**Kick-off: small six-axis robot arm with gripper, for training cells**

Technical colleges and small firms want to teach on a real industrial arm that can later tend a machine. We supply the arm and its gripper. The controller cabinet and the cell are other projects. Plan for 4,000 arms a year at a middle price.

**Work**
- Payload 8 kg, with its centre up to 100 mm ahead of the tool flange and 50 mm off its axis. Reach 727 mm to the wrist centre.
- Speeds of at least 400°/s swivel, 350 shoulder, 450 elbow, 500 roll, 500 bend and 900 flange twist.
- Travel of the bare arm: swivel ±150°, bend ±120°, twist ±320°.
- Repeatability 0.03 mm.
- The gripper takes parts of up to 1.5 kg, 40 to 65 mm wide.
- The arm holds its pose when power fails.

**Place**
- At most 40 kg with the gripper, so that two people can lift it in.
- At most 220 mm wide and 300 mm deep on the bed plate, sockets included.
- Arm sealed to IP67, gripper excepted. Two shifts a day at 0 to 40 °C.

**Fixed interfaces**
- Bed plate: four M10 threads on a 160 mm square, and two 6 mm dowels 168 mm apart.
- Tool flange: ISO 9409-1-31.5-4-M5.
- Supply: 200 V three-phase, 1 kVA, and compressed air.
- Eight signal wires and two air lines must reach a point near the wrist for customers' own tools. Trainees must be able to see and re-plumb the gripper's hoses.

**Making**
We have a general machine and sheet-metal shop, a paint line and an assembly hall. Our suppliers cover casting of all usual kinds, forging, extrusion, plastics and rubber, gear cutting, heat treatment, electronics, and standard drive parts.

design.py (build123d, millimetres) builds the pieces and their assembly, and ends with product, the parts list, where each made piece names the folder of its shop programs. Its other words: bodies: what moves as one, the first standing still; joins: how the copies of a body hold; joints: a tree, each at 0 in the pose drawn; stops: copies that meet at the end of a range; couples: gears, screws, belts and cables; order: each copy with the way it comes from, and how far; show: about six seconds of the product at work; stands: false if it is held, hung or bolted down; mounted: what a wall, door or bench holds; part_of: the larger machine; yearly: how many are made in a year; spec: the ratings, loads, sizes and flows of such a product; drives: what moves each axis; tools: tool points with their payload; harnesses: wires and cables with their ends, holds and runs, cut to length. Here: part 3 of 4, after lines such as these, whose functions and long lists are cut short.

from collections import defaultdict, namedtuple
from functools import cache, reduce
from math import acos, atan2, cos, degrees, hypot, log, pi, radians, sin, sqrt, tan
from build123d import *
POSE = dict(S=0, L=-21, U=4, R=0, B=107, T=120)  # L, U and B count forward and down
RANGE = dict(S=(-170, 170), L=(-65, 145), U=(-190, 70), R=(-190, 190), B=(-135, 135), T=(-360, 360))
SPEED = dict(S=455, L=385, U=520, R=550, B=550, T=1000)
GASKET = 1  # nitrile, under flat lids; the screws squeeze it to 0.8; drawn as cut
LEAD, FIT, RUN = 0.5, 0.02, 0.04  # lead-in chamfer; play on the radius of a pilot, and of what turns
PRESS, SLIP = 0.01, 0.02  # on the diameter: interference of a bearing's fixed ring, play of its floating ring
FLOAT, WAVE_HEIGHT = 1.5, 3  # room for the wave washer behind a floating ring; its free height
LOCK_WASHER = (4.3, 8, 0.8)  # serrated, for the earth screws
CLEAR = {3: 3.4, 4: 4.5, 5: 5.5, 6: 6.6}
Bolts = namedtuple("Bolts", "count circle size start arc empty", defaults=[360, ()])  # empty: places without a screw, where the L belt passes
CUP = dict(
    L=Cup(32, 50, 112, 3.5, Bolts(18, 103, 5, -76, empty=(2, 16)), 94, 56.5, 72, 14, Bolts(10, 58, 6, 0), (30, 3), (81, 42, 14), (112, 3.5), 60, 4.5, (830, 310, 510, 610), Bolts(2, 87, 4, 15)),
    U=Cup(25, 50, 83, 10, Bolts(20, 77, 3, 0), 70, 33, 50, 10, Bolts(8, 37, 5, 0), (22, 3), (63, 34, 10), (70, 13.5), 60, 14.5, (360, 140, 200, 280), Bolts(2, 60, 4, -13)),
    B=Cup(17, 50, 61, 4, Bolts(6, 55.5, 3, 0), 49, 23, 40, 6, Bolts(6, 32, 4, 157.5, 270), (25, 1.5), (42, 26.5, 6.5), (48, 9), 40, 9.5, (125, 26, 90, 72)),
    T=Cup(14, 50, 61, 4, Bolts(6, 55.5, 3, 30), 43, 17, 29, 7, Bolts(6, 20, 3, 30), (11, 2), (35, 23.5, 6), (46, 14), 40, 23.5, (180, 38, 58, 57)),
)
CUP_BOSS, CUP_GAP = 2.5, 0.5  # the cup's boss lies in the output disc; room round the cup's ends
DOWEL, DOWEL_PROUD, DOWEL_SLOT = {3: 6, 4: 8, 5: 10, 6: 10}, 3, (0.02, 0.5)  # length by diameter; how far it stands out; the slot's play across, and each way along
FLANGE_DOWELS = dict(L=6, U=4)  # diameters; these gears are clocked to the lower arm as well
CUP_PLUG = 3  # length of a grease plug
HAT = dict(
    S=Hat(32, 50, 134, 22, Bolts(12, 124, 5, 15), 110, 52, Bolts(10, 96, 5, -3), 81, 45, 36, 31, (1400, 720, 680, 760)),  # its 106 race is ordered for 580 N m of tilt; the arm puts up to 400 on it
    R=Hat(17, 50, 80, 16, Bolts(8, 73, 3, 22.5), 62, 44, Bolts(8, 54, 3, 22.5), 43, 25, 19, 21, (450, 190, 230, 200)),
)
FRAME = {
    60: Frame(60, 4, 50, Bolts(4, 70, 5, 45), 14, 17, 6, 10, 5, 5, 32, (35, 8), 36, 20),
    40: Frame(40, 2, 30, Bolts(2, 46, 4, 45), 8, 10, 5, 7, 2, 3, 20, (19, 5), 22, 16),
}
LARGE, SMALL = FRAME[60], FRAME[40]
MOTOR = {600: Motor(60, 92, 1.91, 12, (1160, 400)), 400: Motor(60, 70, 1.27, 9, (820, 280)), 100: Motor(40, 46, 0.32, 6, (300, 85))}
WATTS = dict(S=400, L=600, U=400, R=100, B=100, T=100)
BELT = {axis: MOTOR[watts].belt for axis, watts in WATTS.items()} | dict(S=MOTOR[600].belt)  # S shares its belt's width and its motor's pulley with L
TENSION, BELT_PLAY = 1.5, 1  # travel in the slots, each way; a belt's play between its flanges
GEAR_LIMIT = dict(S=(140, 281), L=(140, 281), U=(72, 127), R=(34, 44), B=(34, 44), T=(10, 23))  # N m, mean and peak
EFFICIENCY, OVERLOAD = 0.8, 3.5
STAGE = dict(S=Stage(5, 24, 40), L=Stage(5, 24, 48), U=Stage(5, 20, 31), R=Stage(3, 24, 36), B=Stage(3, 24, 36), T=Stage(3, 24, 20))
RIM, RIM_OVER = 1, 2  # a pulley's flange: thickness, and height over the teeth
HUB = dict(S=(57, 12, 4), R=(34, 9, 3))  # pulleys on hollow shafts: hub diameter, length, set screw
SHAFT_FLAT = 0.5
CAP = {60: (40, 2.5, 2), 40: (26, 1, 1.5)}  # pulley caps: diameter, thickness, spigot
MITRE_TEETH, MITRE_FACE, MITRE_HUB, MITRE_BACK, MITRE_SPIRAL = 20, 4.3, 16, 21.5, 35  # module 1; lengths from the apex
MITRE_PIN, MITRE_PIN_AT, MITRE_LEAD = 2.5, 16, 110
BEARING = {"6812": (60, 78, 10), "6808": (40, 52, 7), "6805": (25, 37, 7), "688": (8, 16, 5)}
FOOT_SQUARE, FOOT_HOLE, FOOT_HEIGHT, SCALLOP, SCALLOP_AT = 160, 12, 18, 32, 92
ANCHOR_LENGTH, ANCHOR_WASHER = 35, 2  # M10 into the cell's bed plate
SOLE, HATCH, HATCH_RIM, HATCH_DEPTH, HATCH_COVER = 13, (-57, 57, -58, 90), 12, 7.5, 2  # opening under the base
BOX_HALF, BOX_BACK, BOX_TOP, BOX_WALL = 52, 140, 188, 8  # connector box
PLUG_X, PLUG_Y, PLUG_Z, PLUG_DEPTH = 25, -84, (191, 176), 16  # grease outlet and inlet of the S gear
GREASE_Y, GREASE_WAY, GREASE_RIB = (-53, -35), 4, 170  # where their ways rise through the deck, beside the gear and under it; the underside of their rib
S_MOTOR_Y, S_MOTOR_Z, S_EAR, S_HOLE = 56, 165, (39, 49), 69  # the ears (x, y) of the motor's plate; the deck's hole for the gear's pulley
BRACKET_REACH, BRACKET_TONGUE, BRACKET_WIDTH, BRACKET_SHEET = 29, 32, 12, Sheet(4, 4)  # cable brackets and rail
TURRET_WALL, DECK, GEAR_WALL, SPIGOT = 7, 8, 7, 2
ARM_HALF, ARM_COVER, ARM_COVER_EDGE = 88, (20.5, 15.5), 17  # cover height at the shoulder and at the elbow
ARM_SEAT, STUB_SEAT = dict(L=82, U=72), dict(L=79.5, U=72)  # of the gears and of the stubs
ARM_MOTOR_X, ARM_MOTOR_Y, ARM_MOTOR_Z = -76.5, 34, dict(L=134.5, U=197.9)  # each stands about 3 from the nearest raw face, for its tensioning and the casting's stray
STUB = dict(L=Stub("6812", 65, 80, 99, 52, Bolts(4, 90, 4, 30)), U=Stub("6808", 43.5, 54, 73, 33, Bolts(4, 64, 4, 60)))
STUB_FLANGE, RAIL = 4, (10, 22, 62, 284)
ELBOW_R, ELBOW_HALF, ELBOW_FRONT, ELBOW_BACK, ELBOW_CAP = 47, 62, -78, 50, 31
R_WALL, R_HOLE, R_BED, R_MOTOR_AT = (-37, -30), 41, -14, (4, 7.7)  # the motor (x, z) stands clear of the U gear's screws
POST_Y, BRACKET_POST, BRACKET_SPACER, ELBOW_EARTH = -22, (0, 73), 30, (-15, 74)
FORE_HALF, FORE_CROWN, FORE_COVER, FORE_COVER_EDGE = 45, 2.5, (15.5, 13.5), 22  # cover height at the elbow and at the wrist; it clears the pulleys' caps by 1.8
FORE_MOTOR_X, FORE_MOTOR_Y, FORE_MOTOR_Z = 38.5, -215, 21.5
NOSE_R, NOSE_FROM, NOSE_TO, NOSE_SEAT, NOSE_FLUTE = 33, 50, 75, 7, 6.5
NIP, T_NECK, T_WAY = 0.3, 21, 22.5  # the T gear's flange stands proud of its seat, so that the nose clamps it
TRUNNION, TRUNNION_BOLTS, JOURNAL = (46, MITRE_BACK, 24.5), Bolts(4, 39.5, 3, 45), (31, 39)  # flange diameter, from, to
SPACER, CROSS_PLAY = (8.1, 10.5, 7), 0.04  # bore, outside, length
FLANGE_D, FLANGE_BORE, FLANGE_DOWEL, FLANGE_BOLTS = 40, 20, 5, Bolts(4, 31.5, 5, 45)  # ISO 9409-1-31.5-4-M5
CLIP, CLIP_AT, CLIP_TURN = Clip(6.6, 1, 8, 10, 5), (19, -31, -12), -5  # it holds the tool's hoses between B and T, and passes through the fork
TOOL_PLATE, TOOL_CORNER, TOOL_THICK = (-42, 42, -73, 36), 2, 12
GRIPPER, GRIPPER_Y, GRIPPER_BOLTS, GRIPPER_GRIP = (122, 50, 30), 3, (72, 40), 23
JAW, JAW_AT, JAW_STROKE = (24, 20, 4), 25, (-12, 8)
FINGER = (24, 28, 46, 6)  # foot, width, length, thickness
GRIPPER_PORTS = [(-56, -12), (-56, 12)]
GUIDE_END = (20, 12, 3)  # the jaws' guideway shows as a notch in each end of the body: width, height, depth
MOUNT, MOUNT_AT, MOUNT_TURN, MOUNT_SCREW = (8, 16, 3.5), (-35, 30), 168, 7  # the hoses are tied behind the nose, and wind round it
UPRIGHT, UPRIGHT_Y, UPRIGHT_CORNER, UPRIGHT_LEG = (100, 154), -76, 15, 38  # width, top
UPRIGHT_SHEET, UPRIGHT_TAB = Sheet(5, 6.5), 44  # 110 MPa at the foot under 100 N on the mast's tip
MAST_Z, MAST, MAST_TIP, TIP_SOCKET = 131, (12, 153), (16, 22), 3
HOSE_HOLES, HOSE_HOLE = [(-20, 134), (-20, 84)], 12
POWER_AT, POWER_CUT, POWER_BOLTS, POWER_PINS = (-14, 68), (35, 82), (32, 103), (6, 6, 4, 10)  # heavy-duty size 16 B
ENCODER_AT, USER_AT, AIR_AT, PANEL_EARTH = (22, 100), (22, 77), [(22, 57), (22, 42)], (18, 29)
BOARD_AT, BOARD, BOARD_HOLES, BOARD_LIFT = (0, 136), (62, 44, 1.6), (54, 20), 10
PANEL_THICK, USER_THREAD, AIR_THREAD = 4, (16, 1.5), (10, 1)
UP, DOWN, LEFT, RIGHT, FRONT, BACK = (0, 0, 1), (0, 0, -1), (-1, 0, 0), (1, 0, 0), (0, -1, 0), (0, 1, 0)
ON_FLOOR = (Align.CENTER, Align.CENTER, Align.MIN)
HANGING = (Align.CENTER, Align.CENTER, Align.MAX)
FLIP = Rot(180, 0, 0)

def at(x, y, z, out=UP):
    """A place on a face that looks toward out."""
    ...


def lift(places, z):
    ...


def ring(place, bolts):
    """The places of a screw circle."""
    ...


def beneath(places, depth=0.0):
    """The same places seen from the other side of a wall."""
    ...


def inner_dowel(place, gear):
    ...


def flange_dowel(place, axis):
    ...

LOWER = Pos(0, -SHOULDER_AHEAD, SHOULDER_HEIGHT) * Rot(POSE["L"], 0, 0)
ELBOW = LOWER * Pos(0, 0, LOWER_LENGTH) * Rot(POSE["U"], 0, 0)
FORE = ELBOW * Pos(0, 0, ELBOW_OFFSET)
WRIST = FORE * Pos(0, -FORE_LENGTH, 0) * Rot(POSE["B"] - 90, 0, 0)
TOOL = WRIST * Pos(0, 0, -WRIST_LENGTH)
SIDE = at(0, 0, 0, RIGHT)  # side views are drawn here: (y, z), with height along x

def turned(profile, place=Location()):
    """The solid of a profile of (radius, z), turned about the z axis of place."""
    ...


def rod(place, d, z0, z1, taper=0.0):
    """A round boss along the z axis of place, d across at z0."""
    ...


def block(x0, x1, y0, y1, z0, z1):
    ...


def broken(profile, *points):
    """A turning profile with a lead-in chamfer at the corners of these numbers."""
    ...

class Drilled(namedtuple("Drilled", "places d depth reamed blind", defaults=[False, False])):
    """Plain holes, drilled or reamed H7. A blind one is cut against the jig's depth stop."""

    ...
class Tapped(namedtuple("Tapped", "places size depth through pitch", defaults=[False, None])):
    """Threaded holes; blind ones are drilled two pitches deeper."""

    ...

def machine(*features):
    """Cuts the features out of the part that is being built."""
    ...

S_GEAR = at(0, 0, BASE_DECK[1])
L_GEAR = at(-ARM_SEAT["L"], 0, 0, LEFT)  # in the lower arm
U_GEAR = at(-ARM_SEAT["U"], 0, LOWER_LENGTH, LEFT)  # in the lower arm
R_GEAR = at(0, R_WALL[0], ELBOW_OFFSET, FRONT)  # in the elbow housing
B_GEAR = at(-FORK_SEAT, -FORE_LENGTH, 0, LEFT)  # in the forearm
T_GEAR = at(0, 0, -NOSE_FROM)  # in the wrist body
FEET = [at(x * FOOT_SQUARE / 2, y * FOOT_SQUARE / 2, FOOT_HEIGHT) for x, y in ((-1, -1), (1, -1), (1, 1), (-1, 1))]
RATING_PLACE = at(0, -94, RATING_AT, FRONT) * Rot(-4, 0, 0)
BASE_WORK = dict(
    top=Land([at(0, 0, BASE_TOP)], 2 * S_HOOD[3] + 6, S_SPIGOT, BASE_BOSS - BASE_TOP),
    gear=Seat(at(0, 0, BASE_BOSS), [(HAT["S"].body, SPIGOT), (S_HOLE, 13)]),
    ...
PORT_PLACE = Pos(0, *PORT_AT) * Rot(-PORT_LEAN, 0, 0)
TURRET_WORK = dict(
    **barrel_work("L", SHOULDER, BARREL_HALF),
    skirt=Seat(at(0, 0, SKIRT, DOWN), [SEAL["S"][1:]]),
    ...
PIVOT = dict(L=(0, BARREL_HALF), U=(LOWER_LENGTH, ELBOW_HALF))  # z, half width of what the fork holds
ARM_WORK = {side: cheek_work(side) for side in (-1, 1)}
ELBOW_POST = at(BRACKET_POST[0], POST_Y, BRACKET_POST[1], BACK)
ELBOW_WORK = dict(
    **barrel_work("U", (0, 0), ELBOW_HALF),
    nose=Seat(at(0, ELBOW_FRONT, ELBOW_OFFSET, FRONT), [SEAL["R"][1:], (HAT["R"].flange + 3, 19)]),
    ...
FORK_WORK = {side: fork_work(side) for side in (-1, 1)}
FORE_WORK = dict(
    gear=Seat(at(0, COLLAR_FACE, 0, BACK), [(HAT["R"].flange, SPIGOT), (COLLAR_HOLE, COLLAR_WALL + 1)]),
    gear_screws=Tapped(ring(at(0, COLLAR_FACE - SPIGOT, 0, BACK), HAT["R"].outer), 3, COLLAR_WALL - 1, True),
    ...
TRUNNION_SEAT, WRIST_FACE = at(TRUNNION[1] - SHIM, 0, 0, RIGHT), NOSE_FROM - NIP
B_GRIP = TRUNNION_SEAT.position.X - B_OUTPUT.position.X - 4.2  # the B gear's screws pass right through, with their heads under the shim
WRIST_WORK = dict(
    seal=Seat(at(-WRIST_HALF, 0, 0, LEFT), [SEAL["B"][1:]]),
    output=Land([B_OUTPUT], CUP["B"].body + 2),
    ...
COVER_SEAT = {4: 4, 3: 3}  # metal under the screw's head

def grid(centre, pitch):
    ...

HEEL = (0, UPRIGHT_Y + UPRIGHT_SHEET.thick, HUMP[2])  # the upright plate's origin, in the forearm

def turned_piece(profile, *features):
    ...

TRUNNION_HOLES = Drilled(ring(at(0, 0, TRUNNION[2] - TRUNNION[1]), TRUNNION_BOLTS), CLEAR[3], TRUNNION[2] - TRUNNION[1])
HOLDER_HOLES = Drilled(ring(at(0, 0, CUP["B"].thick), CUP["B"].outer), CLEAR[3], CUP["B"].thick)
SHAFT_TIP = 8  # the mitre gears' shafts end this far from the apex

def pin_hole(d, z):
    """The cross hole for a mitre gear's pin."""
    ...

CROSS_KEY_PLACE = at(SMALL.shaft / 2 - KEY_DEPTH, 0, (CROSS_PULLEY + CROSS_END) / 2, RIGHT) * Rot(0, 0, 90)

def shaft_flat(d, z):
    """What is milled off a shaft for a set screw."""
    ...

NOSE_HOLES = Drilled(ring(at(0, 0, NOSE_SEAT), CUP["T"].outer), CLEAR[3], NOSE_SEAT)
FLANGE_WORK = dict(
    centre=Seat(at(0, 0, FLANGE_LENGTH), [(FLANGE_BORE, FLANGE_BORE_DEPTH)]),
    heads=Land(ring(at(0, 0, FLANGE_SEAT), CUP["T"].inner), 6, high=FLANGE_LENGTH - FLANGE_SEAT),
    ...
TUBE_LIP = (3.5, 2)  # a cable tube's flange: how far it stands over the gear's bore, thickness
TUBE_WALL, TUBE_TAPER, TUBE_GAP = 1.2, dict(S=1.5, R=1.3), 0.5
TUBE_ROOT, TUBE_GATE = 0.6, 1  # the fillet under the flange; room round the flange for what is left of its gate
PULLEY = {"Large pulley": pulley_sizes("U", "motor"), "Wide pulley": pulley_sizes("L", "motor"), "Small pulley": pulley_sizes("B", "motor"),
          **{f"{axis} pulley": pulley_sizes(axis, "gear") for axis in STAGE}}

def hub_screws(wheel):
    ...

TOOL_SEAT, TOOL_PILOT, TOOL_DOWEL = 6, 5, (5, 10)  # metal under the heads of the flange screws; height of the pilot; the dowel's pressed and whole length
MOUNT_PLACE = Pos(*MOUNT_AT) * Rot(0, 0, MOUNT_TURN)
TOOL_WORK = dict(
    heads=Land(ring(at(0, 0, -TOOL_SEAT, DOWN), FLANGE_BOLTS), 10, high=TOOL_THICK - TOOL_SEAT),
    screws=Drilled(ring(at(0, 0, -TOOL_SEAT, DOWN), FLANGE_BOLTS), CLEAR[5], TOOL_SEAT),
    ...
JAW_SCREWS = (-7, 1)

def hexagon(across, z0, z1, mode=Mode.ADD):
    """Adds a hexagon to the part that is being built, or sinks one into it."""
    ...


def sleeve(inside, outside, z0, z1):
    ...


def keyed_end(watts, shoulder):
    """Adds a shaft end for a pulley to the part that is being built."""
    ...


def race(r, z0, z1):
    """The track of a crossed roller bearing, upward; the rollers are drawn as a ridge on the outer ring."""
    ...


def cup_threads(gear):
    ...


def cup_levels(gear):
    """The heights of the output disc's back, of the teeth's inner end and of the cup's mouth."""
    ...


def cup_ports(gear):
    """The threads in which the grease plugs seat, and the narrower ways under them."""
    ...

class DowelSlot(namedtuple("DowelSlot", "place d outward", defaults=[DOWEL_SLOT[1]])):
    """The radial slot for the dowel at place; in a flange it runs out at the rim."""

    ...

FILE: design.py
def hat_threads(gear):
    return Tapped(beneath(ring(at(0, 0, 0), gear.inner)), gear.inner.size, 2 * gear.inner.size + 1, True)


def hat_holes(gear):
    return Drilled(ring(at(0, 0, gear.length), gear.outer), CLEAR[gear.outer.size], gear.thick)


def make_circular_spline(axis):
    """The rigid ring, with the cover that carries the input shaft's bearing."""
    if axis in HAT:
        gear = HAT[axis]
        r, shaft, teeth, step = gear.body / 2 - FIT, gear.shaft / 2 + RUN, gear.cup / 2 + 0.3, gear.length - gear.thick - 0.5
        profile = [(r, 0), (r, step), *race(r - 2, step, gear.length - 6.5), (teeth + 1, gear.length - 6.5), (teeth + 1, 21), (teeth, 21), (teeth, 8), (shaft, 8), (shaft, 0)]
        inlet = [Drilled([at(PLUG_X, GREASE_Y[1], 0, DOWN) * Rot(-30, 0, 0) * Pos(0, 0, 2)], GREASE_WAY, 13)] if axis == "S" else []
        slot = DowelSlot(inner_dowel(Location(), gear), gear.inner.size)
        return turned_piece(broken([p for k, p in enumerate(profile) if p != profile[k - 1]], 0), hat_threads(gear), slot, *inlet)
    gear = CUP[axis]
    (back, inner, mouth), (cover, top) = cup_levels(gear), gear.cover
    r, flange, shaft, teeth, room = gear.body / 2 - FIT, gear.flange / 2 - FIT, FRAME[gear.frame].collar / 2 + RUN, gear.cup[0] / 2 + 0.3, 0.53 * gear.cup[0]
    outside = [(r, back), (r, 0), (flange, 0), (flange, gear.thick), *([(cover / 2, gear.thick), (cover / 2, top)] if top > gear.thick else [])]
    if axis == "T":  # a neck carries the mitre gear's bearing, on a shoulder
        seat, end = (BEARING["688"][1] - PRESS) / 2, NOSE_FROM - MITRE_BACK
        outside += [(T_NECK / 2, top), (T_NECK / 2, end), (seat + LEAD, end), (seat, end - LEAD), (seat, gear.shoulder), (seat - 1, gear.shoulder), (seat - 1, top)]
    inside = [(shaft, top), (shaft, mouth - 3), (shaft + 5, mouth - 3), (shaft + 5, mouth + CUP_GAP), (room, mouth + CUP_GAP), (room, mouth), (teeth, mouth), (teeth, inner), (room, inner), (room, back)]
    holes = ring(at(0, 0, gear.thick), gear.outer)
    slots = [DowelSlot(flange_dowel(Location(), axis), d, d)] if (d := FLANGE_DOWELS.get(axis)) else []
    return turned_piece(broken(outside + inside, 3), Drilled(holes, CLEAR[gear.outer.size], gear.thick), *slots, *(cup_ports(gear) if gear.ports else []))


def make_output_bearing(axis):
    """The outer ring of the crossed roller bearing."""
    if axis in HAT:
        gear = HAT[axis]
        r, low, high = gear.flange / 2 - FIT, gear.length - gear.thick, gear.length - 6
        track = race(gear.body / 2 - FIT - 2 + RUN, low - 0.5, high - 0.5)
        return turned_piece(broken([(r, low), (r, high), (track[0][0], high), *track[-2:0:-1], (track[0][0], low)], 0), hat_holes(gear))
    gear = CUP[axis]
    r, low, high = gear.body / 2 - FIT, 1 - gear.length, gear.disc - gear.length
    return turned_piece(broken([(r, low), (r, high), *race(gear.output / 2 + RUN, low, high)[::-1]], 0))


def make_flexspline(axis):
    """The thin toothed cup or hat, with the output flange."""
    if axis in HAT:
        gear = HAT[axis]
        r, cup, shaft, lip, brim = gear.flange / 2 - FIT, gear.cup / 2, gear.shaft / 2 + RUN, gear.bore / 2 + TUBE_LIP[0] + TUBE_GATE, gear.length - 6
        seat, neck = gear.length - TUBE_LIP[1], gear.bore / 2 - TUBE_GAP + 0.1
        profile = [(cup, 10), (cup, brim), (r, brim), (r, gear.length), (lip, gear.length), (lip, seat), (neck, seat), (neck, seat - 1), (shaft, seat - 1),
                   (shaft, brim), (cup - 0.6, brim), (cup - 0.6, 10)]
        return turned_piece(broken(profile, 3, 6), hat_holes(gear))
    gear = CUP[axis]
    (top, _, mouth), (pilot, high) = cup_levels(gear), gear.pilot
    r, cup, face, shaft, floor = gear.output / 2, gear.cup[0] / 2, -gear.length, FRAME[gear.frame].collar / 2 + RUN, top + CUP_GAP
    profile = [(0, face - high), (pilot / 2 - FIT, face - high), (pilot / 2 - FIT, face), (r, face), *race(r, face + 1, top)[1:], (0.6 * cup, top), (0.6 * cup, floor), (cup, floor), (cup, mouth),
               (cup - 0.6, mouth), (cup - 0.6, floor + 0.6), (shaft + 4, floor + 0.6), (shaft + 4, floor + 6), (shaft, floor + 6), (shaft, floor + 1), (0, floor + 1)]
    return turned_piece(broken(profile, 1), cup_threads(gear), DowelSlot(inner_dowel(Pos(0, 0, face), gear), gear.inner.size))


def hub_place(axis):
    """The pulley on a hollow gear's shaft, in the gear's own coordinates."""
    return Pos(0, 0, RIM + BELT[axis] + BELT_PLAY + 1 - HAT[axis].tail) * FLIP


def make_wave_generator(axis):
    """The input shaft with its cam and thin bearing."""
    with BuildPart() as shaft:
        if axis in HAT:
            gear = HAT[axis]
            r, cam, brim = gear.shaft / 2 - 0.01, gear.cup / 2 - 0.6 - RUN, gear.length - 6 - RUN
            add(turned(broken([(r, -gear.tail), (r, 8 + RUN), (r + 2, 8 + RUN), (r + 2, 10), (cam, 10), (cam, 20), (r + 2, 20), (r + 2, brim), (r, brim),
                               (r, brim + 2.5), (gear.bore / 2, brim + 2.5), (gear.bore / 2, -gear.tail)], 0)))
            add([hub_place(axis) * Rot(0, 0, angle) * shaft_flat(gear.shaft, -HUB[axis][1] / 2) for angle in (0, 90)], mode=Mode.SUBTRACT)
        else:
            gear = CUP[axis]
            frame, cam, (back, inner, mouth) = FRAME[gear.frame], gear.cup[0] / 2 - 0.6 - RUN, cup_levels(gear)
            r, hub = frame.collar / 2, mouth - 3 - RUN  # it runs in the output disc, and in the cover's hub, which dips into the cam
            add(turned([(0, back + 2), (r, back + 2), (r, inner), (cam, inner), (cam, mouth), (r + 6, mouth), (r + 6, hub), (r, hub), (r, gear.shoulder), (0, gear.shoulder)]))
            if axis == "T":
                add(rod(Location(), frame.shaft - 0.01, gear.shoulder, NOSE_FROM - SHAFT_TIP))
                machine(pin_hole(frame.shaft, NOSE_FROM - MITRE_PIN_AT))
            else:
                keyed_end(WATTS[axis], gear.shoulder)
    return shaft.part


# ================================================================ bought: servo motors
# Two motors in one link have sockets of different sizes, so that their plugs cannot be crossed; the spare ways stay empty.
# The power plugs are for 600 V, and for 20, 9 and 5 A without end.
POCKET = {"Mega-Fit 2x2": (13.1, 13.4, 11), "Mini-Fit 2x2": (10, 10, 9), "Micro-Fit 2x1": (7.3, 4.3, 6), "Micro-Fit 2x2": (7.3, 7.3, 6),
          "Micro-Fit 2x3": (10.3, 7.3, 6), "JST GH 5": (7.9, 4.6, 3), "JST GH 6": (9.2, 4.6, 3)}
PLUGS = {
    "Encoder 600 W": dict(power="Mega-Fit 2x2", signal="JST GH 6", brake="Micro-Fit 2x2"),
    "Encoder 400 W": dict(power="Mini-Fit 2x2", signal="JST GH 5", brake="Micro-Fit 2x1"),
    "Encoder 100 W": dict(power="Micro-Fit 2x3", signal="JST GH 5"),
    "T encoder 100 W": dict(power="Micro-Fit 2x2", signal="JST GH 6", brake="Micro-Fit 2x1"),
}
ENCODER_PIECE = {axis: f"Encoder {watts} W" for axis, watts in WATTS.items()} | dict(T="T encoder 100 W")


def motor_case(frame, z0, z1):
    with BuildPart() as case:
        with BuildSketch(Plane.XY.offset(z0)) as section:
            Rectangle(frame.side, frame.side)
            chamfer(section.vertices(), frame.corner)
        extrude(amount=z1 - z0)
    return case.part


def motor_threads(frame):
    return Tapped(ring(Location(), frame.bolts), frame.bolts.size, 11, True)


def motor_bearings(watts):
    """The heights at which the rotor's two bearings stand."""
    return [-2 - FRAME[MOTOR[watts].frame].bearing[1], -MOTOR[watts].stator]


def make_stator(watts):
    frame, (front, rear) = FRAME[MOTOR[watts].frame], motor_bearings(watts)
    seat, width, bore = frame.bearing[0] / 2, frame.bearing[1], frame.magnet / 2 + 0.5
    with BuildPart() as stator:
        add(motor_case(frame, rear, 0))
        add(turned(broken([(0, 0), (frame.pilot / 2, 0), (frame.pilot / 2, 2.5), (0, 2.5)], 2)))
        add(turned([(0, rear), (seat, rear), (seat, rear + width), (bore, rear + width), (bore, front), (seat, front), (seat, front + width),
                    (frame.collar / 2 + 0.5, front + width), (frame.collar / 2 + 0.5, 3), (0, 3)]), mode=Mode.SUBTRACT)
        machine(motor_threads(frame))
    return stator.part


def make_rotor(watts):
    """Shaft, magnets, brake disc and code disc."""
    frame, (front, rear) = FRAME[MOTOR[watts].frame], motor_bearings(watts)
    r, magnet, disc, code = frame.collar / 2, frame.magnet / 2, frame.side / 2 - 5, frame.side / 7
    low, high, tail = rear + frame.bearing[1] + RUN, front - RUN, rear - frame.brake
    with BuildPart() as rotor:
        add(turned([(0, tail - 5), (code, tail - 5), (code, tail - 4), (2, tail - 4), (2, tail), (r, tail), (r, rear - 6), (disc, rear - 6), (disc, rear - 3), (r, rear - 3),
                    (r, low), (r + 1, low), (r + 1, low + 3), (magnet, low + 3), (magnet, high - 3), (r + 1, high - 3), (r + 1, high), (r, high), (r, frame.reach), (0, frame.reach)]))
        keyed_end(watts, frame.reach)
    return rotor.part


def make_rotor_bearing(size):
    return sleeve(FRAME[size].collar + 2 * RUN, FRAME[size].bearing[0], 0, FRAME[size].bearing[1])


def make_brake(size):
    """Spring-applied: the rotor's disc runs between the end plate and the armature, with the coil behind."""
    frame = FRAME[size]
    with BuildPart() as brake:
        add(motor_case(frame, -frame.brake, 0))
        Hole(frame.collar / 2 + 1)
        add(rod(Location(), frame.side - 8, -6.15, -2.85), mode=Mode.SUBTRACT)
        add(sleeve(frame.side - 22, frame.side - 10, -frame.brake, -11), mode=Mode.SUBTRACT)
    return brake.part


def motor_sockets(size):
    """The mouths of the power, encoder and brake sockets, in the encoder's coordinates."""
    frame = FRAME[size]
    if size == 60:
        return [at(x, y, -frame.encoder, DOWN) for x, y in ((-9, -14), (10, -19), (12, -7))]
    return [at(x, -13, -frame.encoder / 2, FRONT) * Rot(0, 0, turn) for x, turn in ((-6, 0), (8, 90), (1.7, 90))]


def make_encoder(axis):
    size = MOTOR[WATTS[axis]].frame
    frame = FRAME[size]
    with BuildPart() as encoder:
        Cylinder(frame.side / 2 - 2, frame.encoder, align=HANGING)
        if size == 40:
            split(bisect_by=Plane.XZ.offset(13), keep=Keep.BOTTOM)
        Cylinder(frame.side / 7 + 0.5, 7, align=HANGING, mode=Mode.SUBTRACT)
        for place, plug in zip(motor_sockets(size), PLUGS[ENCODER_PIECE[axis]].values()):
            with Locations(place):
                Box(*POCKET[plug], align=HANGING, mode=Mode.SUBTRACT)
    return encoder.part


# ================================================================ bought: sockets, fittings, gripper; z = 0 is the face that they are screwed to
SOCKET_DEPTH, UNION_HEIGHT, FITTING_HEIGHT = 14, 8, 9


def make_power_socket():
    with BuildPart() as socket:
        with BuildSketch():
            RectangleRounded(POWER_BOLTS[0] + 11, POWER_BOLTS[1] + 10, 3)
            with GridLocations(*POWER_BOLTS, 2, 2):
                Circle(CLEAR[4] / 2, mode=Mode.SUBTRACT)
        extrude(amount=4)
        with BuildSketch(Plane.XY.offset(-SOCKET_DEPTH)):
            RectangleRounded(POWER_CUT[0] - 0.6, POWER_CUT[1] - 0.6, 3)
        extrude(amount=SOCKET_DEPTH + 24)
        with BuildSketch(Plane.XY.offset(24)):
            RectangleRounded(POWER_CUT[0] - 5, POWER_CUT[1] - 5, 1.5)
            with GridLocations(*POWER_PINS):
                Circle(1.25, mode=Mode.SUBTRACT)
        extrude(amount=-12, mode=Mode.SUBTRACT)
    return socket.part


def make_user_socket():
    with BuildPart() as socket:
        Cylinder(USER_THREAD[0] / 2, SOCKET_DEPTH, align=HANGING)
        hexagon(18, 0, 4)
        add(sleeve(8.4, 12, 4, 13))
    return socket.part


def make_air_union():
    with BuildPart() as union:
        Cylinder(AIR_THREAD[0] / 2, SOCKET_DEPTH, align=HANGING)
        hexagon(12, 0, 4)
        Cylinder(4.5, UNION_HEIGHT, align=ON_FLOOR)
        Hole(1)
    return union.part


def make_air_fitting():
    with BuildPart() as fitting:
        Cylinder(2.5, 4, align=HANGING)
        hexagon(8, 0, 5)
        Cylinder(3.5, FITTING_HEIGHT, align=ON_FLOOR)
        Hole(1)
    return fitting.part


STANDOFF_THREAD = Tapped([at(0, 0, BOARD_LIFT)], 3, 7, True)


def spacer_thread(length):
    return Tapped([at(0, 0, length)], 4, 9, True)


def make_spacer(length):
    with BuildPart() as spacer:
        hexagon(7, 0, length)
        Cylinder(2, 8, align=HANGING)
        machine(spacer_thread(length))
    return spacer.part


def make_standoff():
    with BuildPart() as standoff:
        hexagon(5.5, 0, BOARD_LIFT)
        Cylinder(1.5, PANEL_THICK, align=HANGING)
        machine(STANDOFF_THREAD)
    return standoff.part


GRIPPER_THREADS = Tapped([at(x, y - GRIPPER_Y, 0) for x, y in GRIPPER_PORTS], 5, 6, True)
JAW_THREADS = Tapped([at(x, 0, -GRIPPER[2] - JAW[2], DOWN) for x in JAW_SCREWS], 4, 9, True)
GUIDE, PINION = (30, -26, -18), 8  # the jaws' T-slot: width, floor, roof; the pinion between their racks


def pinion_profile(play=0.0):
    low, high = GUIDE[2] + 1, GUIDE[2] + 8 - RUN
    return [(0, low), (PINION / 2, low), (PINION / 2, high), (2 + play, high), (2 + play, -4 - play), (3 + play, -4 - play), (3 + play, play - 3), (0, play - 3)]


def make_gripper_pinion():
    return turned_piece(pinion_profile())

def make_gripper_body():
    reach = JAW_AT + JAW[0] / 2 + JAW_STROKE[1]
    with BuildPart() as body:
        Box(*GRIPPER, align=HANGING)
        chamfer(body.edges().filter_by(Axis.X), 1)
        add(block(-reach, reach, -GUIDE[0] / 2, GUIDE[0] / 2, *GUIDE[1:]), mode=Mode.SUBTRACT)
        add(block(-reach, reach, -JAW[1] / 2, JAW[1] / 2, -GRIPPER[2], GUIDE[2] + 8), mode=Mode.SUBTRACT)
        with Locations(*(at(side * GRIPPER[0] / 2, 0, GUIDE[1], (side, 0, 0)) for side in (-1, 1))):
            Box(*GUIDE_END, align=HANGING, mode=Mode.SUBTRACT)
        add(turned(pinion_profile(RUN)), mode=Mode.SUBTRACT)
        with Locations(Plane.XY.offset(-GRIPPER[2]).rotated((180, 0, 0))):
            with GridLocations(*GRIPPER_BOLTS, 2, 2):
                CounterBoreHole(CLEAR[4] / 2, 3.75, GRIPPER[2] - GRIPPER_GRIP)
        machine(GRIPPER_THREADS, Drilled([at(side * GRIPPER[0] / 2, y, -12, (side, 0, 0)) for side in (-1, 1) for y in (-12, 12)], 10, 1.5))
    return body.part


def make_gripper_jaw():
    """The slide, with the rack that its piston drives."""
    half, neck = JAW[0] / 2, JAW[1] / 2 - RUN
    with BuildPart() as jaw:
        add(block(-half, half, -neck, neck, -GRIPPER[2] - JAW[2], GUIDE[2] - RUN))
        add(block(-half, half, RUN - GUIDE[0] / 2, GUIDE[0] / 2 - RUN, GUIDE[1] + RUN, GUIDE[2] - RUN))
        add(block(-half, half, PINION / 2 + RUN, neck, GUIDE[2] - 1, GUIDE[2] + 1))
        add(block(-4 * half, half, PINION / 2 + RUN, neck, GUIDE[2] + 1, GUIDE[2] + 7))
        machine(JAW_THREADS)
    return jaw.part


# ================================================================ the copies, in the order in which they are fitted
# Screws, studs and fittings are set with thread-locking sealant, which also closes the through holes; not drawn
# The earth screws are set dry, on serrated washers. The motors and their aluminium plates are bedded in thermal paste.
PLACES, BODIES, WHERE = defaultdict(list), defaultdict(list), {}
JOINS, JOINTS, COUPLES, DRIVES, SPAN, ENCODER = [], [], [], [], {}, {}
BED = Pos(0, 0, ANCHOR_LENGTH - ANCHOR_WASHER - FOOT_HEIGHT)  # the face that the base is bolted to; the anchor bolts end at z = 0


def point(place, x=0, y=0, z=0, frame=BED):
    return [round(v, 3) for v in (frame * place * Pos(x, y, z)).position]


def way(place, x=0, y=0, z=1):
    return [round(v, 6) for v in ((place * Pos(x, y, z)).position - place.position).normalized()]


def copy(piece, body, place):
    """Enters one more copy of a piece, and gives its name."""
    PLACES[piece].append(place)
    name = f"{piece}-{len(PLACES[piece])}"
    BODIES[body].append(name)
    WHERE[name] = place
    return name


def put(names, place, travel=40):
    """A step: the copies come along the z axis of place."""
    return {"put": [names] if isinstance(names, str) else list(names), "from": way(place), "travel": travel}


def fit(piece, body, place, travel=40):
    return put(copy(piece, body, place), place, travel)


def screws(size, length, body, places, kind="Screw", travel=None):
    return put([copy(f"{kind} M{size}x{length}", body, place) for place in places], places[0], travel or length + 10)


def group(name, steps, place, travel):
    return [{"group": name, "steps": steps}, put(f"@{name}", place, travel)]


def hinge(name, on, moves, place, **more):
    JOINTS.append({"name": name, "type": "hinge", "on": on, "moves": moves, "at": point(place), "axis": way(place), **more})


def seal(axis, body, housing, place):
    JOINS.append([f"{axis} seal-1", housing, "press"])  # its rubber case is sold 0.2 oversize, and drawn as fitted
    return fit(f"{axis} seal", body, place)


def bearing(name, place, bodies, tight, seat):
    """A ball bearing whose outer face lies at place; bodies carry its outer and its inner ring. The tight ring is pressed to the copy seat, the other slides."""
    rings = {which: copy(f"Bearing {name} {which}", body, place * Pos(0, 0, -BEARING[name][2])) for which, body in zip(("outer", "inner"), bodies)}
    JOINS.append([rings[tight], seat, "press"])
    return put(rings.values(), place)


def earth_screw(length, body, place, travel=40):
    return [fit("Lock washer", body, place, travel), screws(4, length, body, lift([place], LOCK_WASHER[2]), "Earth screw", travel)]


def gear_dowel(link, body, hole, travel=100):
    """The step that presses a gear's dowel into its reamed hole in the copy link."""
    length = DOWEL[hole.d]
    step = fit(f"Gear dowel {hole.d}x{length}", body, WHERE[link] * hole.places[0] * Pos(0, 0, DOWEL_PROUD - length), travel)
    JOINS.append([step["put"][0], link, "press"])  # m6 in H7; drawn at size
    return step


def mitre_gear(hand, body, place, shaft):
    """Steps that pin a mitre gear to its shaft."""
    steps = [put(copy(f"Mitre gear {hand}", body, place), place * FLIP), fit("Spring pin", body, place * at(-MITRE_HUB / 2, 0, MITRE_PIN_AT, RIGHT))]
    JOINS.append([steps[1]["put"][0], shaft, "press"])  # it is sold 0.2 oversize, and drawn as fitted
    return steps


def gear_unit(axis, place, fixed, output, turn=0):
    """The four parts of a strain wave gear; fixed is the link that carries its circular spline."""
    names = [copy(f"{axis} circular spline", fixed, place), copy(f"{axis} output bearing", output if axis in HAT else fixed, place),
             copy(f"{axis} flexspline", output, place * Rot(0, 0, turn)), copy(f"{axis} wave generator", f"{axis} input", place)]
    ratio, joint = (HAT | CUP)[axis].ratio, next(joint for joint in JOINTS if joint["name"] == axis)
    sense = round(Vector(joint["axis"]).dot(Vector(way(place)))) * (1 if fixed == joint["moves"] else -1)
    hinge(f"{axis} input", fixed, f"{axis} input", place)
    COUPLES.append({"follows": f"{axis} input", "drive": axis, "ratio": sense * ratio, "between": [names[3], names[0 if fixed == joint["moves"] else 2]], "unit": True})
    return names


def motor(axis, place, body):
    """The parts of an axis's servo motor; enters its rotor's hinge and the drive's ratings."""
    watts, stage = WATTS[axis], STAGE[axis]
    size, length = MOTOR[watts].frame, MOTOR[watts].stator
    names = [copy(f"Stator {watts} W", body, place), copy(f"Rotor {watts} W", f"{axis} rotor", place),
             *(copy(f"Rotor bearing {watts} W", body, place * Pos(0, 0, z)) for z in motor_bearings(watts)),
             copy(f"Brake {watts} W", body, place * Pos(0, 0, -length)), copy(ENCODER_PIECE[axis], body, place * Pos(0, 0, -length - FRAME[size].brake))]
    ENCODER[axis] = names[-1]
    hinge(f"{axis} rotor", body, f"{axis} rotor", place)
    torque = MOTOR[watts].torque * stage.gear / stage.motor * (HAT | CUP)[axis].ratio * EFFICIENCY
    DRIVES.append({"joint": axis, "by": names[:2], "rated": round(min(torque, GEAR_LIMIT[axis][0])), "peak": round(min(torque * OVERLOAD, GEAR_LIMIT[axis][1])),
                   "speed": SPEED[axis], "brake": True, **({"with": "B"} if axis == "T" else {})})
    return names


def motor_screws(axis, place, body):
    frame = FRAME[MOTOR[WATTS[axis]].frame]
    length = 16 if frame is LARGE else 12  # the low heads stay 2.2 under the large belts, and 1.3 under the small ones
    return screws(frame.bolts.size, length, body, ring(place * Pos(0, 0, frame.plate), frame.bolts), "Button screw")


def cap(axis, body, pulley_name):
    """The cap and end screw that hold a keyed pulley and keep its belt on."""
    pitch = STAGE[axis].pitch
    size, name, length = (60, "Large pulley cap", 12) if pitch == 5 else (40, "Small pulley cap", 8)
    length += 4 * (BELT[axis] > MOTOR[WATTS[axis]].belt)  # the S pulley stands out past its shaft
    place = WHERE[pulley_name] * Pos(0, 0, RIM + BELT[axis] + BELT_PLAY)
    return [fit(name, body, place), screws(FRAME[size].end_screw, length, body, [place * Pos(0, 0, CAP[size][1])], "Sunk screw")]


def belt(axis, body, gear_pulley, motor_pulley, drive=None):
    """Lays the belt on its two pulleys and couples them."""
    place = WHERE[motor_pulley] * Pos(0, 0, RIM + BELT_PLAY / 2)
    gear = (place.inverse() * WHERE[gear_pulley]).position
    SPAN[axis] = hypot(gear.X, gear.Y)
    name = copy(f"{axis} belt", body, place * Pos(gear.X, gear.Y) * Rot(0, 0, degrees(atan2(-gear.Y, -gear.X))))
    COUPLES.append({"follows": f"{axis} rotor", "drive": drive or f"{axis} input", "between": [motor_pulley, gear_pulley], "belt": name})
    return name


def hollow_gear(axis, place, fixed, output, screw):
    """Steps that put a hollow gear, with its cable tube and pulley, on the link that it turns."""
    gear, wheel, behind = HAT[axis], PULLEY[f"{axis} pulley"], place * FLIP
    steps = [put(copy(f"{axis} cable tube", output, place * Pos(0, 0, gear.length)), behind, 100),
             put(gear_unit(axis, place, fixed, output), behind, 100),
             screws(gear.outer.size, screw, output, ring(behind * Pos(0, 0, gear.thick - gear.length), gear.outer)),
             put(copy(f"{axis} pulley", f"{axis} input", place * hub_place(axis)), behind)]
    holes, length = hub_screws(wheel), wheel.hub[2] + 2
    sunk = (wheel.hub[0] - wheel.bore) / 2 + SHAFT_FLAT - length
    return steps + [screws(holes.size, length, f"{axis} input", [place * hub_place(axis) * hole * Pos(0, 0, -sunk)], "Set screw") for hole in holes.places]


def motor_on_plate(axis, place, body, wheel, turn=0):
    """Steps that build the S or the R motor onto its slotted plate. The belt hangs under its pulley's cap, and slides over the open end of the gear's pulley."""
    flange = place * Rot(0, 0, turn)
    steps = [{"put": motor(axis, flange, body)}, fit(f"{axis} motor plate", body, place), motor_screws(axis, flange, body),
             fit(wheel, f"{axis} rotor", flange * Pos(0, 0, FRAME[MOTOR[WATTS[axis]].frame].reach))]
    name = steps[-1]["put"][0]
    return group(f"{axis} motor", [*steps, put(belt(axis, body, f"{axis} pulley-1", name), place), *cap(axis, f"{axis} rotor", name)], place * FLIP, 220)


def forked_joint(axis, place, fixed, output, lengths, turn, wall=GEAR_WALL):
    """Steps that push a cup gear through a fork's cheek, and screw its output from the other side; turn is the angle of the output."""
    gear = CUP[axis]
    return [put(gear_unit(axis, place, fixed, output, turn), place, 90),
            screws(gear.outer.size, lengths[0], fixed, ring(place * Pos(0, 0, gear.thick), gear.outer)),
            screws(gear.inner.size, lengths[1], output, beneath(ring(place * Rot(0, 0, turn), gear.inner), gear.length + wall), travel=180),
            *([screws(gear.ports.size, CUP_PLUG, fixed, on(place, cup_ports(gear)[0]), "Set screw")] if gear.ports else [])]


def open_belt(axis, body, gear_place, motor_wheel, motor_place, shaft=None):
    """Steps that fit two keyed pulleys, their belt and their caps from the side."""
    shaft = shaft or f"{axis} input"
    wheels = copy(f"{axis} pulley", shaft, gear_place), copy(motor_wheel, f"{axis} rotor", motor_place * Pos(0, 0, FRAME[MOTOR[WATTS[axis]].frame].reach))
    return [put(wheels, motor_place), put(belt(axis, body, *wheels, shaft), motor_place), *cap(axis, shaft, wheels[0]), *cap(axis, f"{axis} rotor", wheels[1])]


def lid(piece, seal_piece, body, place, holes, length, seat):
    """Steps that close an opening with its gasket, cover and screws."""
    return [fit(seal_piece, body, place), fit(piece, body, place * Pos(0, 0, GASKET), 60), screws(holes[1], length, body, lift(holes[0], GASKET + seat))]


def on(link, feature):
    return [link * place for place in feature.places]


LINKS = ["base", "turret", "lower arm", "elbow", "forearm", "wrist", "flange"]
AXES = dict(S=S_GEAR, L=LOWER * SIDE, U=ELBOW * SIDE, R=ELBOW * R_GEAR, B=WRIST * SIDE, T=WRIST * T_GEAR * FLIP)
for (axis, place), parent, child in zip(AXES.items(), LINKS, LINKS[1:]):
    hinge(axis, parent, child, place, range=[limit - POSE[axis] for limit in RANGE[axis]])

S_MOTOR = at(0, S_MOTOR_Y, S_MOTOR_Z) * Rot(0, 0, 180)
ARM_MOTOR = {axis: LOWER * at(ARM_MOTOR_X, ARM_MOTOR_Y, z, LEFT) * Rot(0, 0, 90) for axis, z in ARM_MOTOR_Z.items()}
R_MOTOR = ELBOW * at(R_MOTOR_AT[0], R_BED + SMALL.plate, R_MOTOR_AT[1], FRONT)
WRIST_PLATE = {axis: FORE * at(side * FORE_MOTOR_X, FORE_MOTOR_Y, side * FORE_MOTOR_Z, (side, 0, 0)) for axis, side in (("B", -1), ("T", 1))}
WRIST_MOTOR = {axis: place * Rot(0, 0, 90) for axis, place in WRIST_PLATE.items()}
CROSS = WRIST * SIDE * Rot(0, 0, 180 / MITRE_TEETH)
NOSE = WRIST * at(0, 0, -NOSE_FROM, DOWN)
FLANGE = NOSE * Pos(0, 0, CUP["T"].length)
PANEL_IN = at(0, BOX_BACK + GASKET + PANEL_THICK, 0, FRONT)
BOARD_PLACE = PANEL_IN * Pos(*BOARD_AT, PANEL_THICK + BOARD_LIFT)
HAND = TOOL * Pos(0, GRIPPER_Y, -TOOL_THICK)
MAST_PLACE = FORE * at(0, UPRIGHT_Y, MAST_Z, FRONT)

# Base and turret
ORDER = [{"put": [copy("Base", "base", Location())]}, fit("S seal sleeve", "base", BASE_WORK["top"].places[0]), gear_dowel("Base-1", "base", BASE_WORK["gear_dowel"])]
JOINS.append(["S seal sleeve-1", "Base-1", "press"])
ORDER += group("turret", [
    {"put": [copy("Turret", "turret", Location())]},
    gear_dowel("Turret-1", "turret", TURRET_WORK["output_dowel"]),
    seal("L", "turret", "Turret-1", TURRET_WORK["seal"].place),
    *hollow_gear("S", S_GEAR, "base", "turret", 30),
    seal("S", "turret", "Turret-1", TURRET_WORK["skirt"].place),
    fit("Stop pad", "turret", TURRET_WORK["pad"].places[0]),
], S_GEAR, 100)
ORDER += [screws(5, 16, "base", BASE_WORK["gear_heads"].places, travel=220), *motor_on_plate("S", S_MOTOR, "base", "Wide pulley"),
          screws(5, 16, "base", lift(BASE_WORK["motor"].places, LARGE.plate), travel=200),
          fit("Cable bracket", "base", BASE_WORK["bracket"].places[0] * Rot(0, 0, 180) * Pos(0, BRACKET_REACH), 100),
          screws(4, 10, "base", lift(BASE_WORK["bracket"].places, BRACKET_SHEET.thick), travel=100),
          *earth_screw(8, "base", BASE_WORK["earth"].places[0], 100), *earth_screw(8, "turret", TURRET_WORK["earth"].places[0]),
          fit("Stop pin", "base", BASE_WORK["stop"].places[0])]

# Lower arm and elbow housing
ORDER += [fit("Lower arm", "lower arm", LOWER, 160), *(gear_dowel("Lower arm-1", "lower arm", ARM_WORK[-1][f"{axis} dowel"]) for axis in PIVOT),
          *forked_joint("L", LOWER * L_GEAR, "lower arm", "turret", (12, 16), POSE["L"])]
ORDER += group("elbow", [
    {"put": [copy("Elbow housing", "elbow", ELBOW)]},
    *(gear_dowel("Elbow housing-1", "elbow", ELBOW_WORK[hole]) for hole in ("output_dowel", "gear_dowel")),
    seal("U", "elbow", "Elbow housing-1", ELBOW * ELBOW_WORK["seal"].place),
    seal("R", "elbow", "Elbow housing-1", ELBOW * ELBOW_WORK["nose"].place),
], LOWER, 120)
ORDER += forked_joint("U", LOWER * U_GEAR, "lower arm", "elbow", (16, 14), -POSE["U"])
for axis, piece, body, mouth in (("L", "Shoulder stub", "turret", TURRET_WORK["bearing"].place), ("U", "Elbow stub", "elbow", ELBOW * ELBOW_WORK["bearing"].place)):
    name, place = STUB[axis].bearing, LOWER * ARM_WORK[1][f"{axis} bore"].place  # the gear locates the joint; this bearing's outer ring floats on its wave washer
    steps = [{"put": [copy(piece, "lower arm", place)]}, bearing(name, *beneath([mouth], BEARING[name][2]), (body, "lower arm"), "inner", f"{piece}-1")]
    ORDER += [fit(f"Wave washer {name}", body, mouth * Pos(0, 0, -BEARING[name][2] - FLOAT)), *group(f"{axis} pivot", steps, place, 40),
              screws(4, 10, "lower arm", lift(on(LOWER, ARM_WORK[1][f"{axis} screws"]), STUB_FLANGE))]
*rail_places, earth_place = on(LOWER, ARM_WORK[1]["pads"])
ORDER += [fit("Cable rail", "lower arm", LOWER * at(STUB_SEAT["L"], 0, 0, RIGHT)), screws(4, 10, "lower arm", lift(rail_places, BRACKET_SHEET.thick)),
          *earth_screw(8, "lower arm", earth_place)]
steps = [{"put": [copy("Arm motor plate", "lower arm", LOWER * at(ARM_MOTOR_X, 0, 0, LEFT))]}]
for axis, place in ARM_MOTOR.items():
    steps += [put(motor(axis, place, "lower arm"), place * FLIP), motor_screws(axis, place, "lower arm")]
ORDER += [*group("arm motors", steps, LOWER * L_GEAR, 180), screws(4, 14, "lower arm", lift(on(LOWER, ARM_WORK[-1]["pads"]), LARGE.plate))]
for axis, place, wheel in (("L", L_GEAR, "Wide pulley"), ("U", U_GEAR, "Large pulley")):
    ORDER += open_belt(axis, "lower arm", LOWER * place * Pos(0, 0, CUP[axis].shoulder), wheel, ARM_MOTOR[axis])

# Forearm
ORDER += group("forearm", [{"put": [copy("Forearm", "forearm", FORE)]}, *hollow_gear("R", AXES["R"], "elbow", "forearm", 22)], AXES["R"], 100)
ORDER += [screws(3, 12, "elbow", on(ELBOW, ELBOW_WORK["gear_heads"]), travel=100),
          *motor_on_plate("R", R_MOTOR, "elbow", "Small pulley", -90),
          screws(4, 14, "elbow", lift(on(ELBOW, ELBOW_WORK["motor"]), SMALL.plate), travel=80),
          fit("Bracket spacer", "elbow", ELBOW * ELBOW_POST, 100),
          fit("Cable bracket", "elbow", ELBOW * ELBOW_POST * Pos(0, BRACKET_REACH, BRACKET_SPACER), 80),
          screws(4, 10, "elbow", lift([ELBOW * ELBOW_POST], BRACKET_SPACER + BRACKET_SHEET.thick), travel=80)]

# Wrist
B_PIVOT = AXES["B"] * Pos(0, 0, JOURNAL[0] + BEARING["6805"][2])
SPACERS_AT = MITRE_BACK + BEARING["688"][2], MITRE_BACK + 2 * BEARING["688"][2] + SPACER[2]
ORDER += group("wrist", [
    {"put": [copy("Wrist body", "wrist", WRIST)]},
    gear_dowel("Wrist body-1", "wrist", WRIST_WORK["output_dowel"]),
    seal("B", "wrist", "Wrist body-1", WRIST * WRIST_WORK["seal"].place),
    *(screws(6, 6, "wrist", [place], "Set screw") for place in lift(on(WRIST, WRIST_WORK["grease"]), -0.4)),
], NOSE, 100)
ORDER += forked_joint("B", FORE * B_GEAR, "forearm", "wrist", (10, 35), 90 - POSE["B"], B_GRIP)
ORDER += group("T gear", [
    {"put": gear_unit("T", WRIST * T_GEAR, "wrist", "flange")},
    bearing("688", WRIST * Pos(0, 0, -MITRE_BACK), ("wrist", "T input"), "outer", "T circular spline-1"),
    *mitre_gear("right", "T input", WRIST * FLIP, "T wave generator-1"),
    *group("tool flange", [{"put": [copy("Tool flange", "flange", FLANGE)]}, gear_dowel("Tool flange-1", "flange", FLANGE_WORK["gear_dowel"])], FLANGE, 40),
    screws(3, 10, "flange", on(FLANGE, FLANGE_WORK["heads"])),
], NOSE, 60)
ORDER += [fit("Wrist nose", "wrist", NOSE), screws(3, 16, "wrist", on(NOSE, NOSE_HOLES)), seal("T", "wrist", "Wrist nose-1", NOSE * Pos(0, 0, NOSE_TO - NOSE_FROM))]
ORDER += [fit("Trunnion shim", "wrist", WRIST * TRUNNION_SEAT)]
ORDER += group("trunnion", [
    {"put": [copy("Wrist trunnion", "wrist", AXES["B"] * Pos(0, 0, TRUNNION[1]))]},
    bearing("688", AXES["B"] * Pos(0, 0, TRUNNION[1]) * FLIP, ("wrist", "cross shaft"), "outer", "Wrist trunnion-1"),
    fit("Shaft spacer", "cross shaft", CROSS * Pos(0, 0, SPACERS_AT[0])),
    bearing("688", AXES["B"] * Pos(0, 0, SPACERS_AT[1]), ("wrist", "cross shaft"), "outer", "Wrist trunnion-1"),
    *group("cross shaft", [{"put": [copy("Cross shaft", "cross shaft", CROSS * Pos(0, 0, JOURNAL[1]))]},
                           *mitre_gear("left", "cross shaft", CROSS, "Cross shaft-1")], CROSS * FLIP, 50),
    fit("Shaft spacer", "cross shaft", CROSS * Pos(0, 0, SPACERS_AT[1])),
    fit("Key", "cross shaft", CROSS * Pos(0, 0, JOURNAL[1]) * CROSS_KEY_PLACE),
], CROSS, 60)
ORDER[-1] |= {"lead": -MITRE_LEAD, "at": point(CROSS)}  # the spiral teeth screw into mesh
hinge("cross shaft", "wrist", "cross shaft", CROSS * Pos(0, 0, JOURNAL[0]))
COUPLES.append({"follows": "cross shaft", "drive": "T input", "ratio": 1, "between": ["Mitre gear left-1", "Mitre gear right-1"]})
ORDER += [screws(3, 10, "wrist", on(WHERE["Wrist trunnion-1"], TRUNNION_HOLES), travel=40),
          bearing("6805", B_PIVOT, ("forearm", "wrist"), "inner", "Wrist trunnion-1")]
ORDER += group("bearing holder", [
    {"put": [copy("Bearing holder", "forearm", FORE * FORK_WORK[1]["bore"].place)]},
    fit("Wave washer 6805", "forearm", B_PIVOT * Pos(0, 0, FLOAT) * FLIP),
], CROSS, 40)
ORDER += [screws(3, 10, "forearm", on(WHERE["Bearing holder-1"], HOLDER_HOLES))]
for axis, side in (("B", -1), ("T", 1)):
    place = WRIST_MOTOR[axis]
    steps = [{"put": motor(axis, place, "forearm")}, fit("Wrist motor plate", "forearm", WRIST_PLATE[axis]), motor_screws(axis, place, "forearm")]
    ORDER += [*group(f"{axis} motor", steps, place, 110), screws(4, 12, "forearm", lift(on(FORE, FORK_WORK[side]["pads"]), SMALL.plate), "Button screw")]
ORDER += open_belt("B", "forearm", FORE * B_GEAR * Pos(0, 0, CUP["B"].shoulder), "Small pulley", WRIST_MOTOR["B"])
# The T belt passes the B axis, so its motor also turns with B; the couple gives only its turn with T
ORDER += open_belt("T", "forearm", CROSS * Pos(0, 0, FORE_MOTOR_X + SMALL.reach), "Small pulley", WRIST_MOTOR["T"], "cross shaft")

# Sockets, then the harness, then the connector plate
ORDER += [*earth_screw(8, "elbow", ELBOW * ELBOW_WORK["earth"].places[0]), *earth_screw(8, "forearm", FORE * FORE_WORK["earth"].places[0])]
ORDER += [fit("User socket", "forearm", FORE * FORE_WORK["user"].places[0]), *(fit("Air union", "forearm", place) for place in on(FORE, FORE_WORK["air"]))]
WIRED_AFTER = ORDER[-1]["put"][0]
ORDER += group("connector plate", [
    {"put": [copy("Connector plate", "base", PANEL_IN)]},
    fit("User socket", "base", PANEL_IN * Pos(*USER_AT) * FLIP),
    fit("Encoder socket", "base", PANEL_IN * Pos(*ENCODER_AT) * FLIP),
    *earth_screw(5, "base", PANEL_IN * Pos(*PANEL_EARTH, PANEL_THICK)),
    *(fit("Air union", "base", PANEL_IN * Pos(*spot) * FLIP) for spot in AIR_AT),
    fit("Power socket", "base", PANEL_IN * Pos(*POWER_AT) * FLIP),
    screws(4, 8, "base", [PANEL_IN * Pos(*spot, -4) * FLIP for spot in grid(POWER_AT, POWER_BOLTS)]),
    put([copy("Standoff", "base", PANEL_IN * Pos(*spot, PANEL_THICK)) for spot in grid(BOARD_AT, BOARD_HOLES)], PANEL_IN),
    fit("Junction board", "base", BOARD_PLACE),
    screws(3, 6, "base", [BOARD_PLACE * Pos(*spot, BOARD[2]) for spot in grid((0, 0), BOARD_HOLES)]),
    fit("Connector gasket", "base", PANEL_IN * Pos(0, 0, PANEL_THICK)),
], PANEL_IN * FLIP, 60)
ORDER += [screws(4, 12, "base", lift(BASE_WORK["panel"].places, GASKET + PANEL_THICK))]

# Covers
UNDER = Pos(0, 0, HATCH_DEPTH - GASKET)
ORDER += [put(copy("Bottom gasket", "base", UNDER), FLIP), put(copy("Bottom cover", "base", UNDER * Pos(0, 0, -HATCH_COVER)), FLIP),
          screws(4, 8, "base", lift(BASE_WORK["hatch"].places, GASKET + HATCH_COVER))]
PORT_SCREWS = lift(TURRET_WORK["port_screws"].places, GASKET + HATCH_COVER)  # their serrated washers bite through the paint and earth the cover
ORDER += [fit("Turret gasket", "turret", PORT_PLACE), fit("Turret cover", "turret", PORT_PLACE * Pos(0, 0, GASKET)),
          put([copy("Lock washer", "turret", place) for place in PORT_SCREWS], PORT_PLACE), screws(4, 10, "turret", lift(PORT_SCREWS, LOCK_WASHER[2]))]
ORDER += lid("Arm cover right", "Arm gasket", "lower arm", LOWER * at(ARM_HALF, 0, 0, RIGHT), (on(LOWER, ARM_WORK[1]["cover"]), 4), 12, COVER_SEAT[4])
ORDER += [put(copy("Arm gasket", "lower arm", LOWER * at(-ARM_HALF - GASKET, 0, 0, RIGHT)), LOWER * L_GEAR),
          fit("Arm cover left", "lower arm", LOWER * at(-ARM_HALF - GASKET, 0, 0, LEFT) * Rot(0, 0, 180), 60),
          screws(4, 12, "lower arm", lift(on(LOWER, ARM_WORK[-1]["cover"]), GASKET + COVER_SEAT[4]))]
for side in (1, -1):
    place = FORE * at(side * FORE_HALF, 0, 0, (side, 0, 0)) * Rot(0, 0, 90)
    ORDER += lid("Forearm cover", "Forearm gasket", "forearm", place, (on(FORE, FORK_WORK[side]["cover"]), 3), 10, COVER_SEAT[3])
ORDER += lid("Elbow cover", "Elbow gasket", "elbow", ELBOW * at(0, ELBOW_BACK, 0, BACK) * Rot(0, 0, 180), (on(ELBOW, ELBOW_WORK["cover"]), 3), 10, COVER_SEAT[3])
ORDER += [screws(6, 6, "base", lift(BASE_WORK["plugs"].places, -8), "Set screw"), fit("Rating plate", "base", RATING_PLACE)]
for place in FEET:
    path = [[0, 0, 40], [place.position.X, 0, 0]]
    ORDER += [{"put": [copy("Anchor washer", "base", place)], "path": path}, {"put": [copy(f"Anchor bolt M10x{ANCHOR_LENGTH}", "base", place * Pos(0, 0, ANCHOR_WASHER))], "path": path}]
JOINS.append(["Rating plate-1", "Base-1", "glue"])

# Tool and hose mast
JAWS = {body: HAND * Rot(0, 0, angle) * Pos(JAW_AT, 0) for body, angle in (("right jaw", 0), ("left jaw", 180))}
ORDER += [*group("tool plate", [{"put": [copy("Tool plate", "flange", TOOL)]}, fit("Dowel", "flange", TOOL * Pos(FLANGE_BOLTS.circle / 2, 0, -TOOL_DOWEL[0])),
                                fit("Tie mount", "flange", TOOL * MOUNT_PLACE),
                                screws(3, 8, "flange", lift(on(TOOL, TOOL_WORK["mount"]), MOUNT[2]), "Sunk screw")], NOSE, 40),
          screws(5, 12, "flange", on(TOOL, TOOL_WORK["heads"])),
          put([copy("Gripper body", "flange", HAND), copy("Gripper pinion", "pinion", HAND), *(copy(f"Gripper {body}", body, place) for body, place in JAWS.items())], NOSE),
          screws(4, 30, "flange", lift(on(TOOL, TOOL_WORK["gripper"]), GRIPPER_GRIP)),
          *(fit("Air fitting", "flange", place, 12) for place in on(HAND, GRIPPER_THREADS))]
JOINS.append(["Dowel-1", "Tool plate-1", "press"])  # m6 in H7; drawn at size
for body, place in JAWS.items():
    ORDER += [put(copy("Finger", body, place * Pos(0, 0, -GRIPPER[2] - JAW[2])), NOSE), screws(4, 12, body, lift(on(place, JAW_THREADS), FINGER[3])),
              fit("Finger pad", body, place * at(JAW[0] / 2 - FINGER[3], 0, 1 - GRIPPER[2] - JAW[2] - FINGER[2], LEFT) * Rot(0, 0, -90), 15)]
    JOINS.append([ORDER[-1]["put"][0], ORDER[-3]["put"][0], "glue"])
    JOINTS.append({"name": body, "type": "slide", "on": "flange", "moves": body, "at": point(place, z=GUIDE[1]), "axis": way(place, 1, 0, 0), "range": list(JAW_STROKE)})
hinge("pinion", "flange", "pinion", HAND * Pos(0, 0, -7) * FLIP)
COUPLES += [{"follows": "pinion", "drive": "right jaw", "ratio": degrees(2 / PINION), "between": ["Gripper pinion-1", "Gripper right jaw-1"], "unit": True},
            {"follows": "left jaw", "drive": "pinion", "ratio": radians(PINION / 2), "between": ["Gripper left jaw-1", "Gripper pinion-1"], "unit": True}]
DRIVES.append({"joint": "right jaw", "by": ["Gripper body-1", "Gripper right jaw-1"], "rated": 90, "peak": 120, "speed": 100})
ORDER += group("hose mast", [
    {"put": [copy("Upright plate", "forearm", FORE * Pos(*HEEL))]},
    *(fit("Grommet", "forearm", FORE * at(x, UPRIGHT_Y, z, FRONT)) for x, z in HOSE_HOLES),
    fit("Hose mast", "forearm", MAST_PLACE),
    screws(6, 14, "forearm", [MAST_PLACE * FLIP * Pos(0, 0, UPRIGHT_SHEET.thick)]),
    fit("Mast tip", "forearm", MAST_PLACE * Pos(0, 0, MAST[1] - TIP_SOCKET)),
    screws(4, 25, "forearm", [WHERE["Mast tip-1"] * Pos(0, 0, MAST_TIP[1])], "Sunk screw"),
], FORE, 40)
ORDER += [screws(5, 12, "forearm", lift(on(FORE, FORE_WORK["upright"]), UPRIGHT_SHEET.thick))]
CLIP_SEAT = WRIST * WRIST_WORK["clip"].places[0] * Rot(0, 0, CLIP_TURN)
ORDER += [fit("Clip spacer", "wrist", CLIP_SEAT), fit("Hose clip", "wrist", CLIP_SEAT * Pos(0, 0, CLIP.spacer)),
          screws(3, 12, "wrist", lift([CLIP_SEAT], CLIP.spacer + 2 * CLIP.thick))]


# ================================================================ wiring
# The controller stands in its own cabinet, with the amplifiers, the brake outputs and the stop circuit that cuts them. At the power socket it gives:
#   200 V three-phase from one amplifier an axis, and earth: L 4.2 A (15 A peak), S and U 2.5 A (9 A), R, B and T 0.9 A (3 A); harness "Arm"
#   24 V from one brake output an axis, 0.35 A; harness "Arm"
# At the encoder socket it gives 24 V, 0.5 A for the junction board, and each amplifier has its own data pair, terminated at both ends; harness "Encoder socket".
# The junction board gives 5 V, 1 A to the six encoders, 0.07 A each, whose pairs are twisted and screened; harness "Arm".
# Eight wires (24 V, 0.5 A) and two air hoses for the tool run from the base to the forearm; harness "Arm", plugged to the two sockets' leads.
# "Tool hoses" feed the gripper from there; its valve stands in the cell.
# Base, connector plate, turret, lower arm, elbow housing and forearm each have an earth screw and an AWG16 lead of their own from the power socket (0.03 ohm at most).
# The covers are earthed through their feet or serrated washers. No wire enters the wrist.
def terminal(on, by, place, **more):
    return {"on": on, "by": by, "at": point(place), "out": way(place), "row": way(place, 1, 0, 0), **more}


def tie(piece, link, spot, along):
    return {"tie": piece, "at": point(link, *spot), "along": way(link, *along)}


def via(link, *spots):
    return [point(link, *spot) for spot in spots]


def behind(socket):
    return WHERE[socket] * FLIP * Pos(0, 0, SOCKET_DEPTH)


def power_contacts():
    """The power socket's crimp contacts, which click into it from behind."""
    back = behind("Power socket-1")
    cavities = [back * place for place in sorted(GridLocations(*POWER_PINS), key=lambda place: -place.position.Y)]
    return terminal("Power socket-1", "ferrule", back, amps=16, pins={**{str(k): point(place) for k, place in enumerate(cavities, 1)}, "PE1": point(back, -6, -35), "PE2": point(back, 6, -35)})


def earth_ring(screw, *out):
    return {"on": f"Earth screw {screw}", "by": "ring M4", "at": point(place := WHERE[f"Earth screw {screw}"]), "out": way(place, *out), "row": way(place)}


def socket_leads(socket, count):
    return terminal(socket, "lead", behind(socket), pins={str(pin): point(place) for pin, place in enumerate(ring(behind(socket), Bolts(count, 7, 0, 0)), 1)})


def inline_plug(body, place, **more):
    return {"body": body, "by": "PicoBlade 8", "at": point(place), "out": way(place), "row": way(place, 1, 0, 0), **more}


def tool_wires(start, end):
    return [[f"TOOL_{pin}", f"{start}.{pin}", f"{end}.{pin}", f"AWG28 {FLEX} grey", 0.5] for pin in range(1, 9)]


SOLE_FACE = Location()  # base and turret are drawn from here
FLEX = "PTFE flex 600 V"  # fine-stranded robot wire

ENCODER_NETS = {axis: ["+5V", "GND", f"ENC{axis}_A", f"ENC{axis}_B", "SCREEN"] for axis in WATTS}
CONTROLLER_NETS = ["+24V", "GND", *(net for nets in ENCODER_NETS.values() for net in nets[2:4]), "SCREEN"]
USER_PLUGS = {"user out": ("User socket-1", "forearm", FORE * at(-24, -166, 0, DOWN)), "user in": ("User socket-2", "base", at(36, 104, 62, DOWN))}
ENDS = {"power": power_contacts(), "encoders": {"board": "Junction board-1", "ref": "J2"},
        "base earth": earth_ring("M4x8-1", *RIGHT), "turret earth": earth_ring("M4x8-2", *FRONT), "plate earth": earth_ring("M4x5-1", -0.5, 0, 1),
        "arm earth": earth_ring("M4x8-3", -0.5, 1, 0), "elbow earth": earth_ring("M4x8-4", *BACK), "forearm earth": earth_ring("M4x8-5", *BACK),
        **{name: inline_plug(body, place, mates=f"{socket}.plug") for name, (socket, body, place) in USER_PLUGS.items()}}
EARTH_PINS = dict(base="PE1", plate="PE2", turret=37, arm=38, elbow=39, forearm=40)
WIRES = [["PE", f"power.{pin}", f"{name} earth.1", f"AWG16 {FLEX} green-yellow"] for name, pin in EARTH_PINS.items()]
WIRES += tool_wires("user in", "user out")
PAIRS, HOSES = [], []
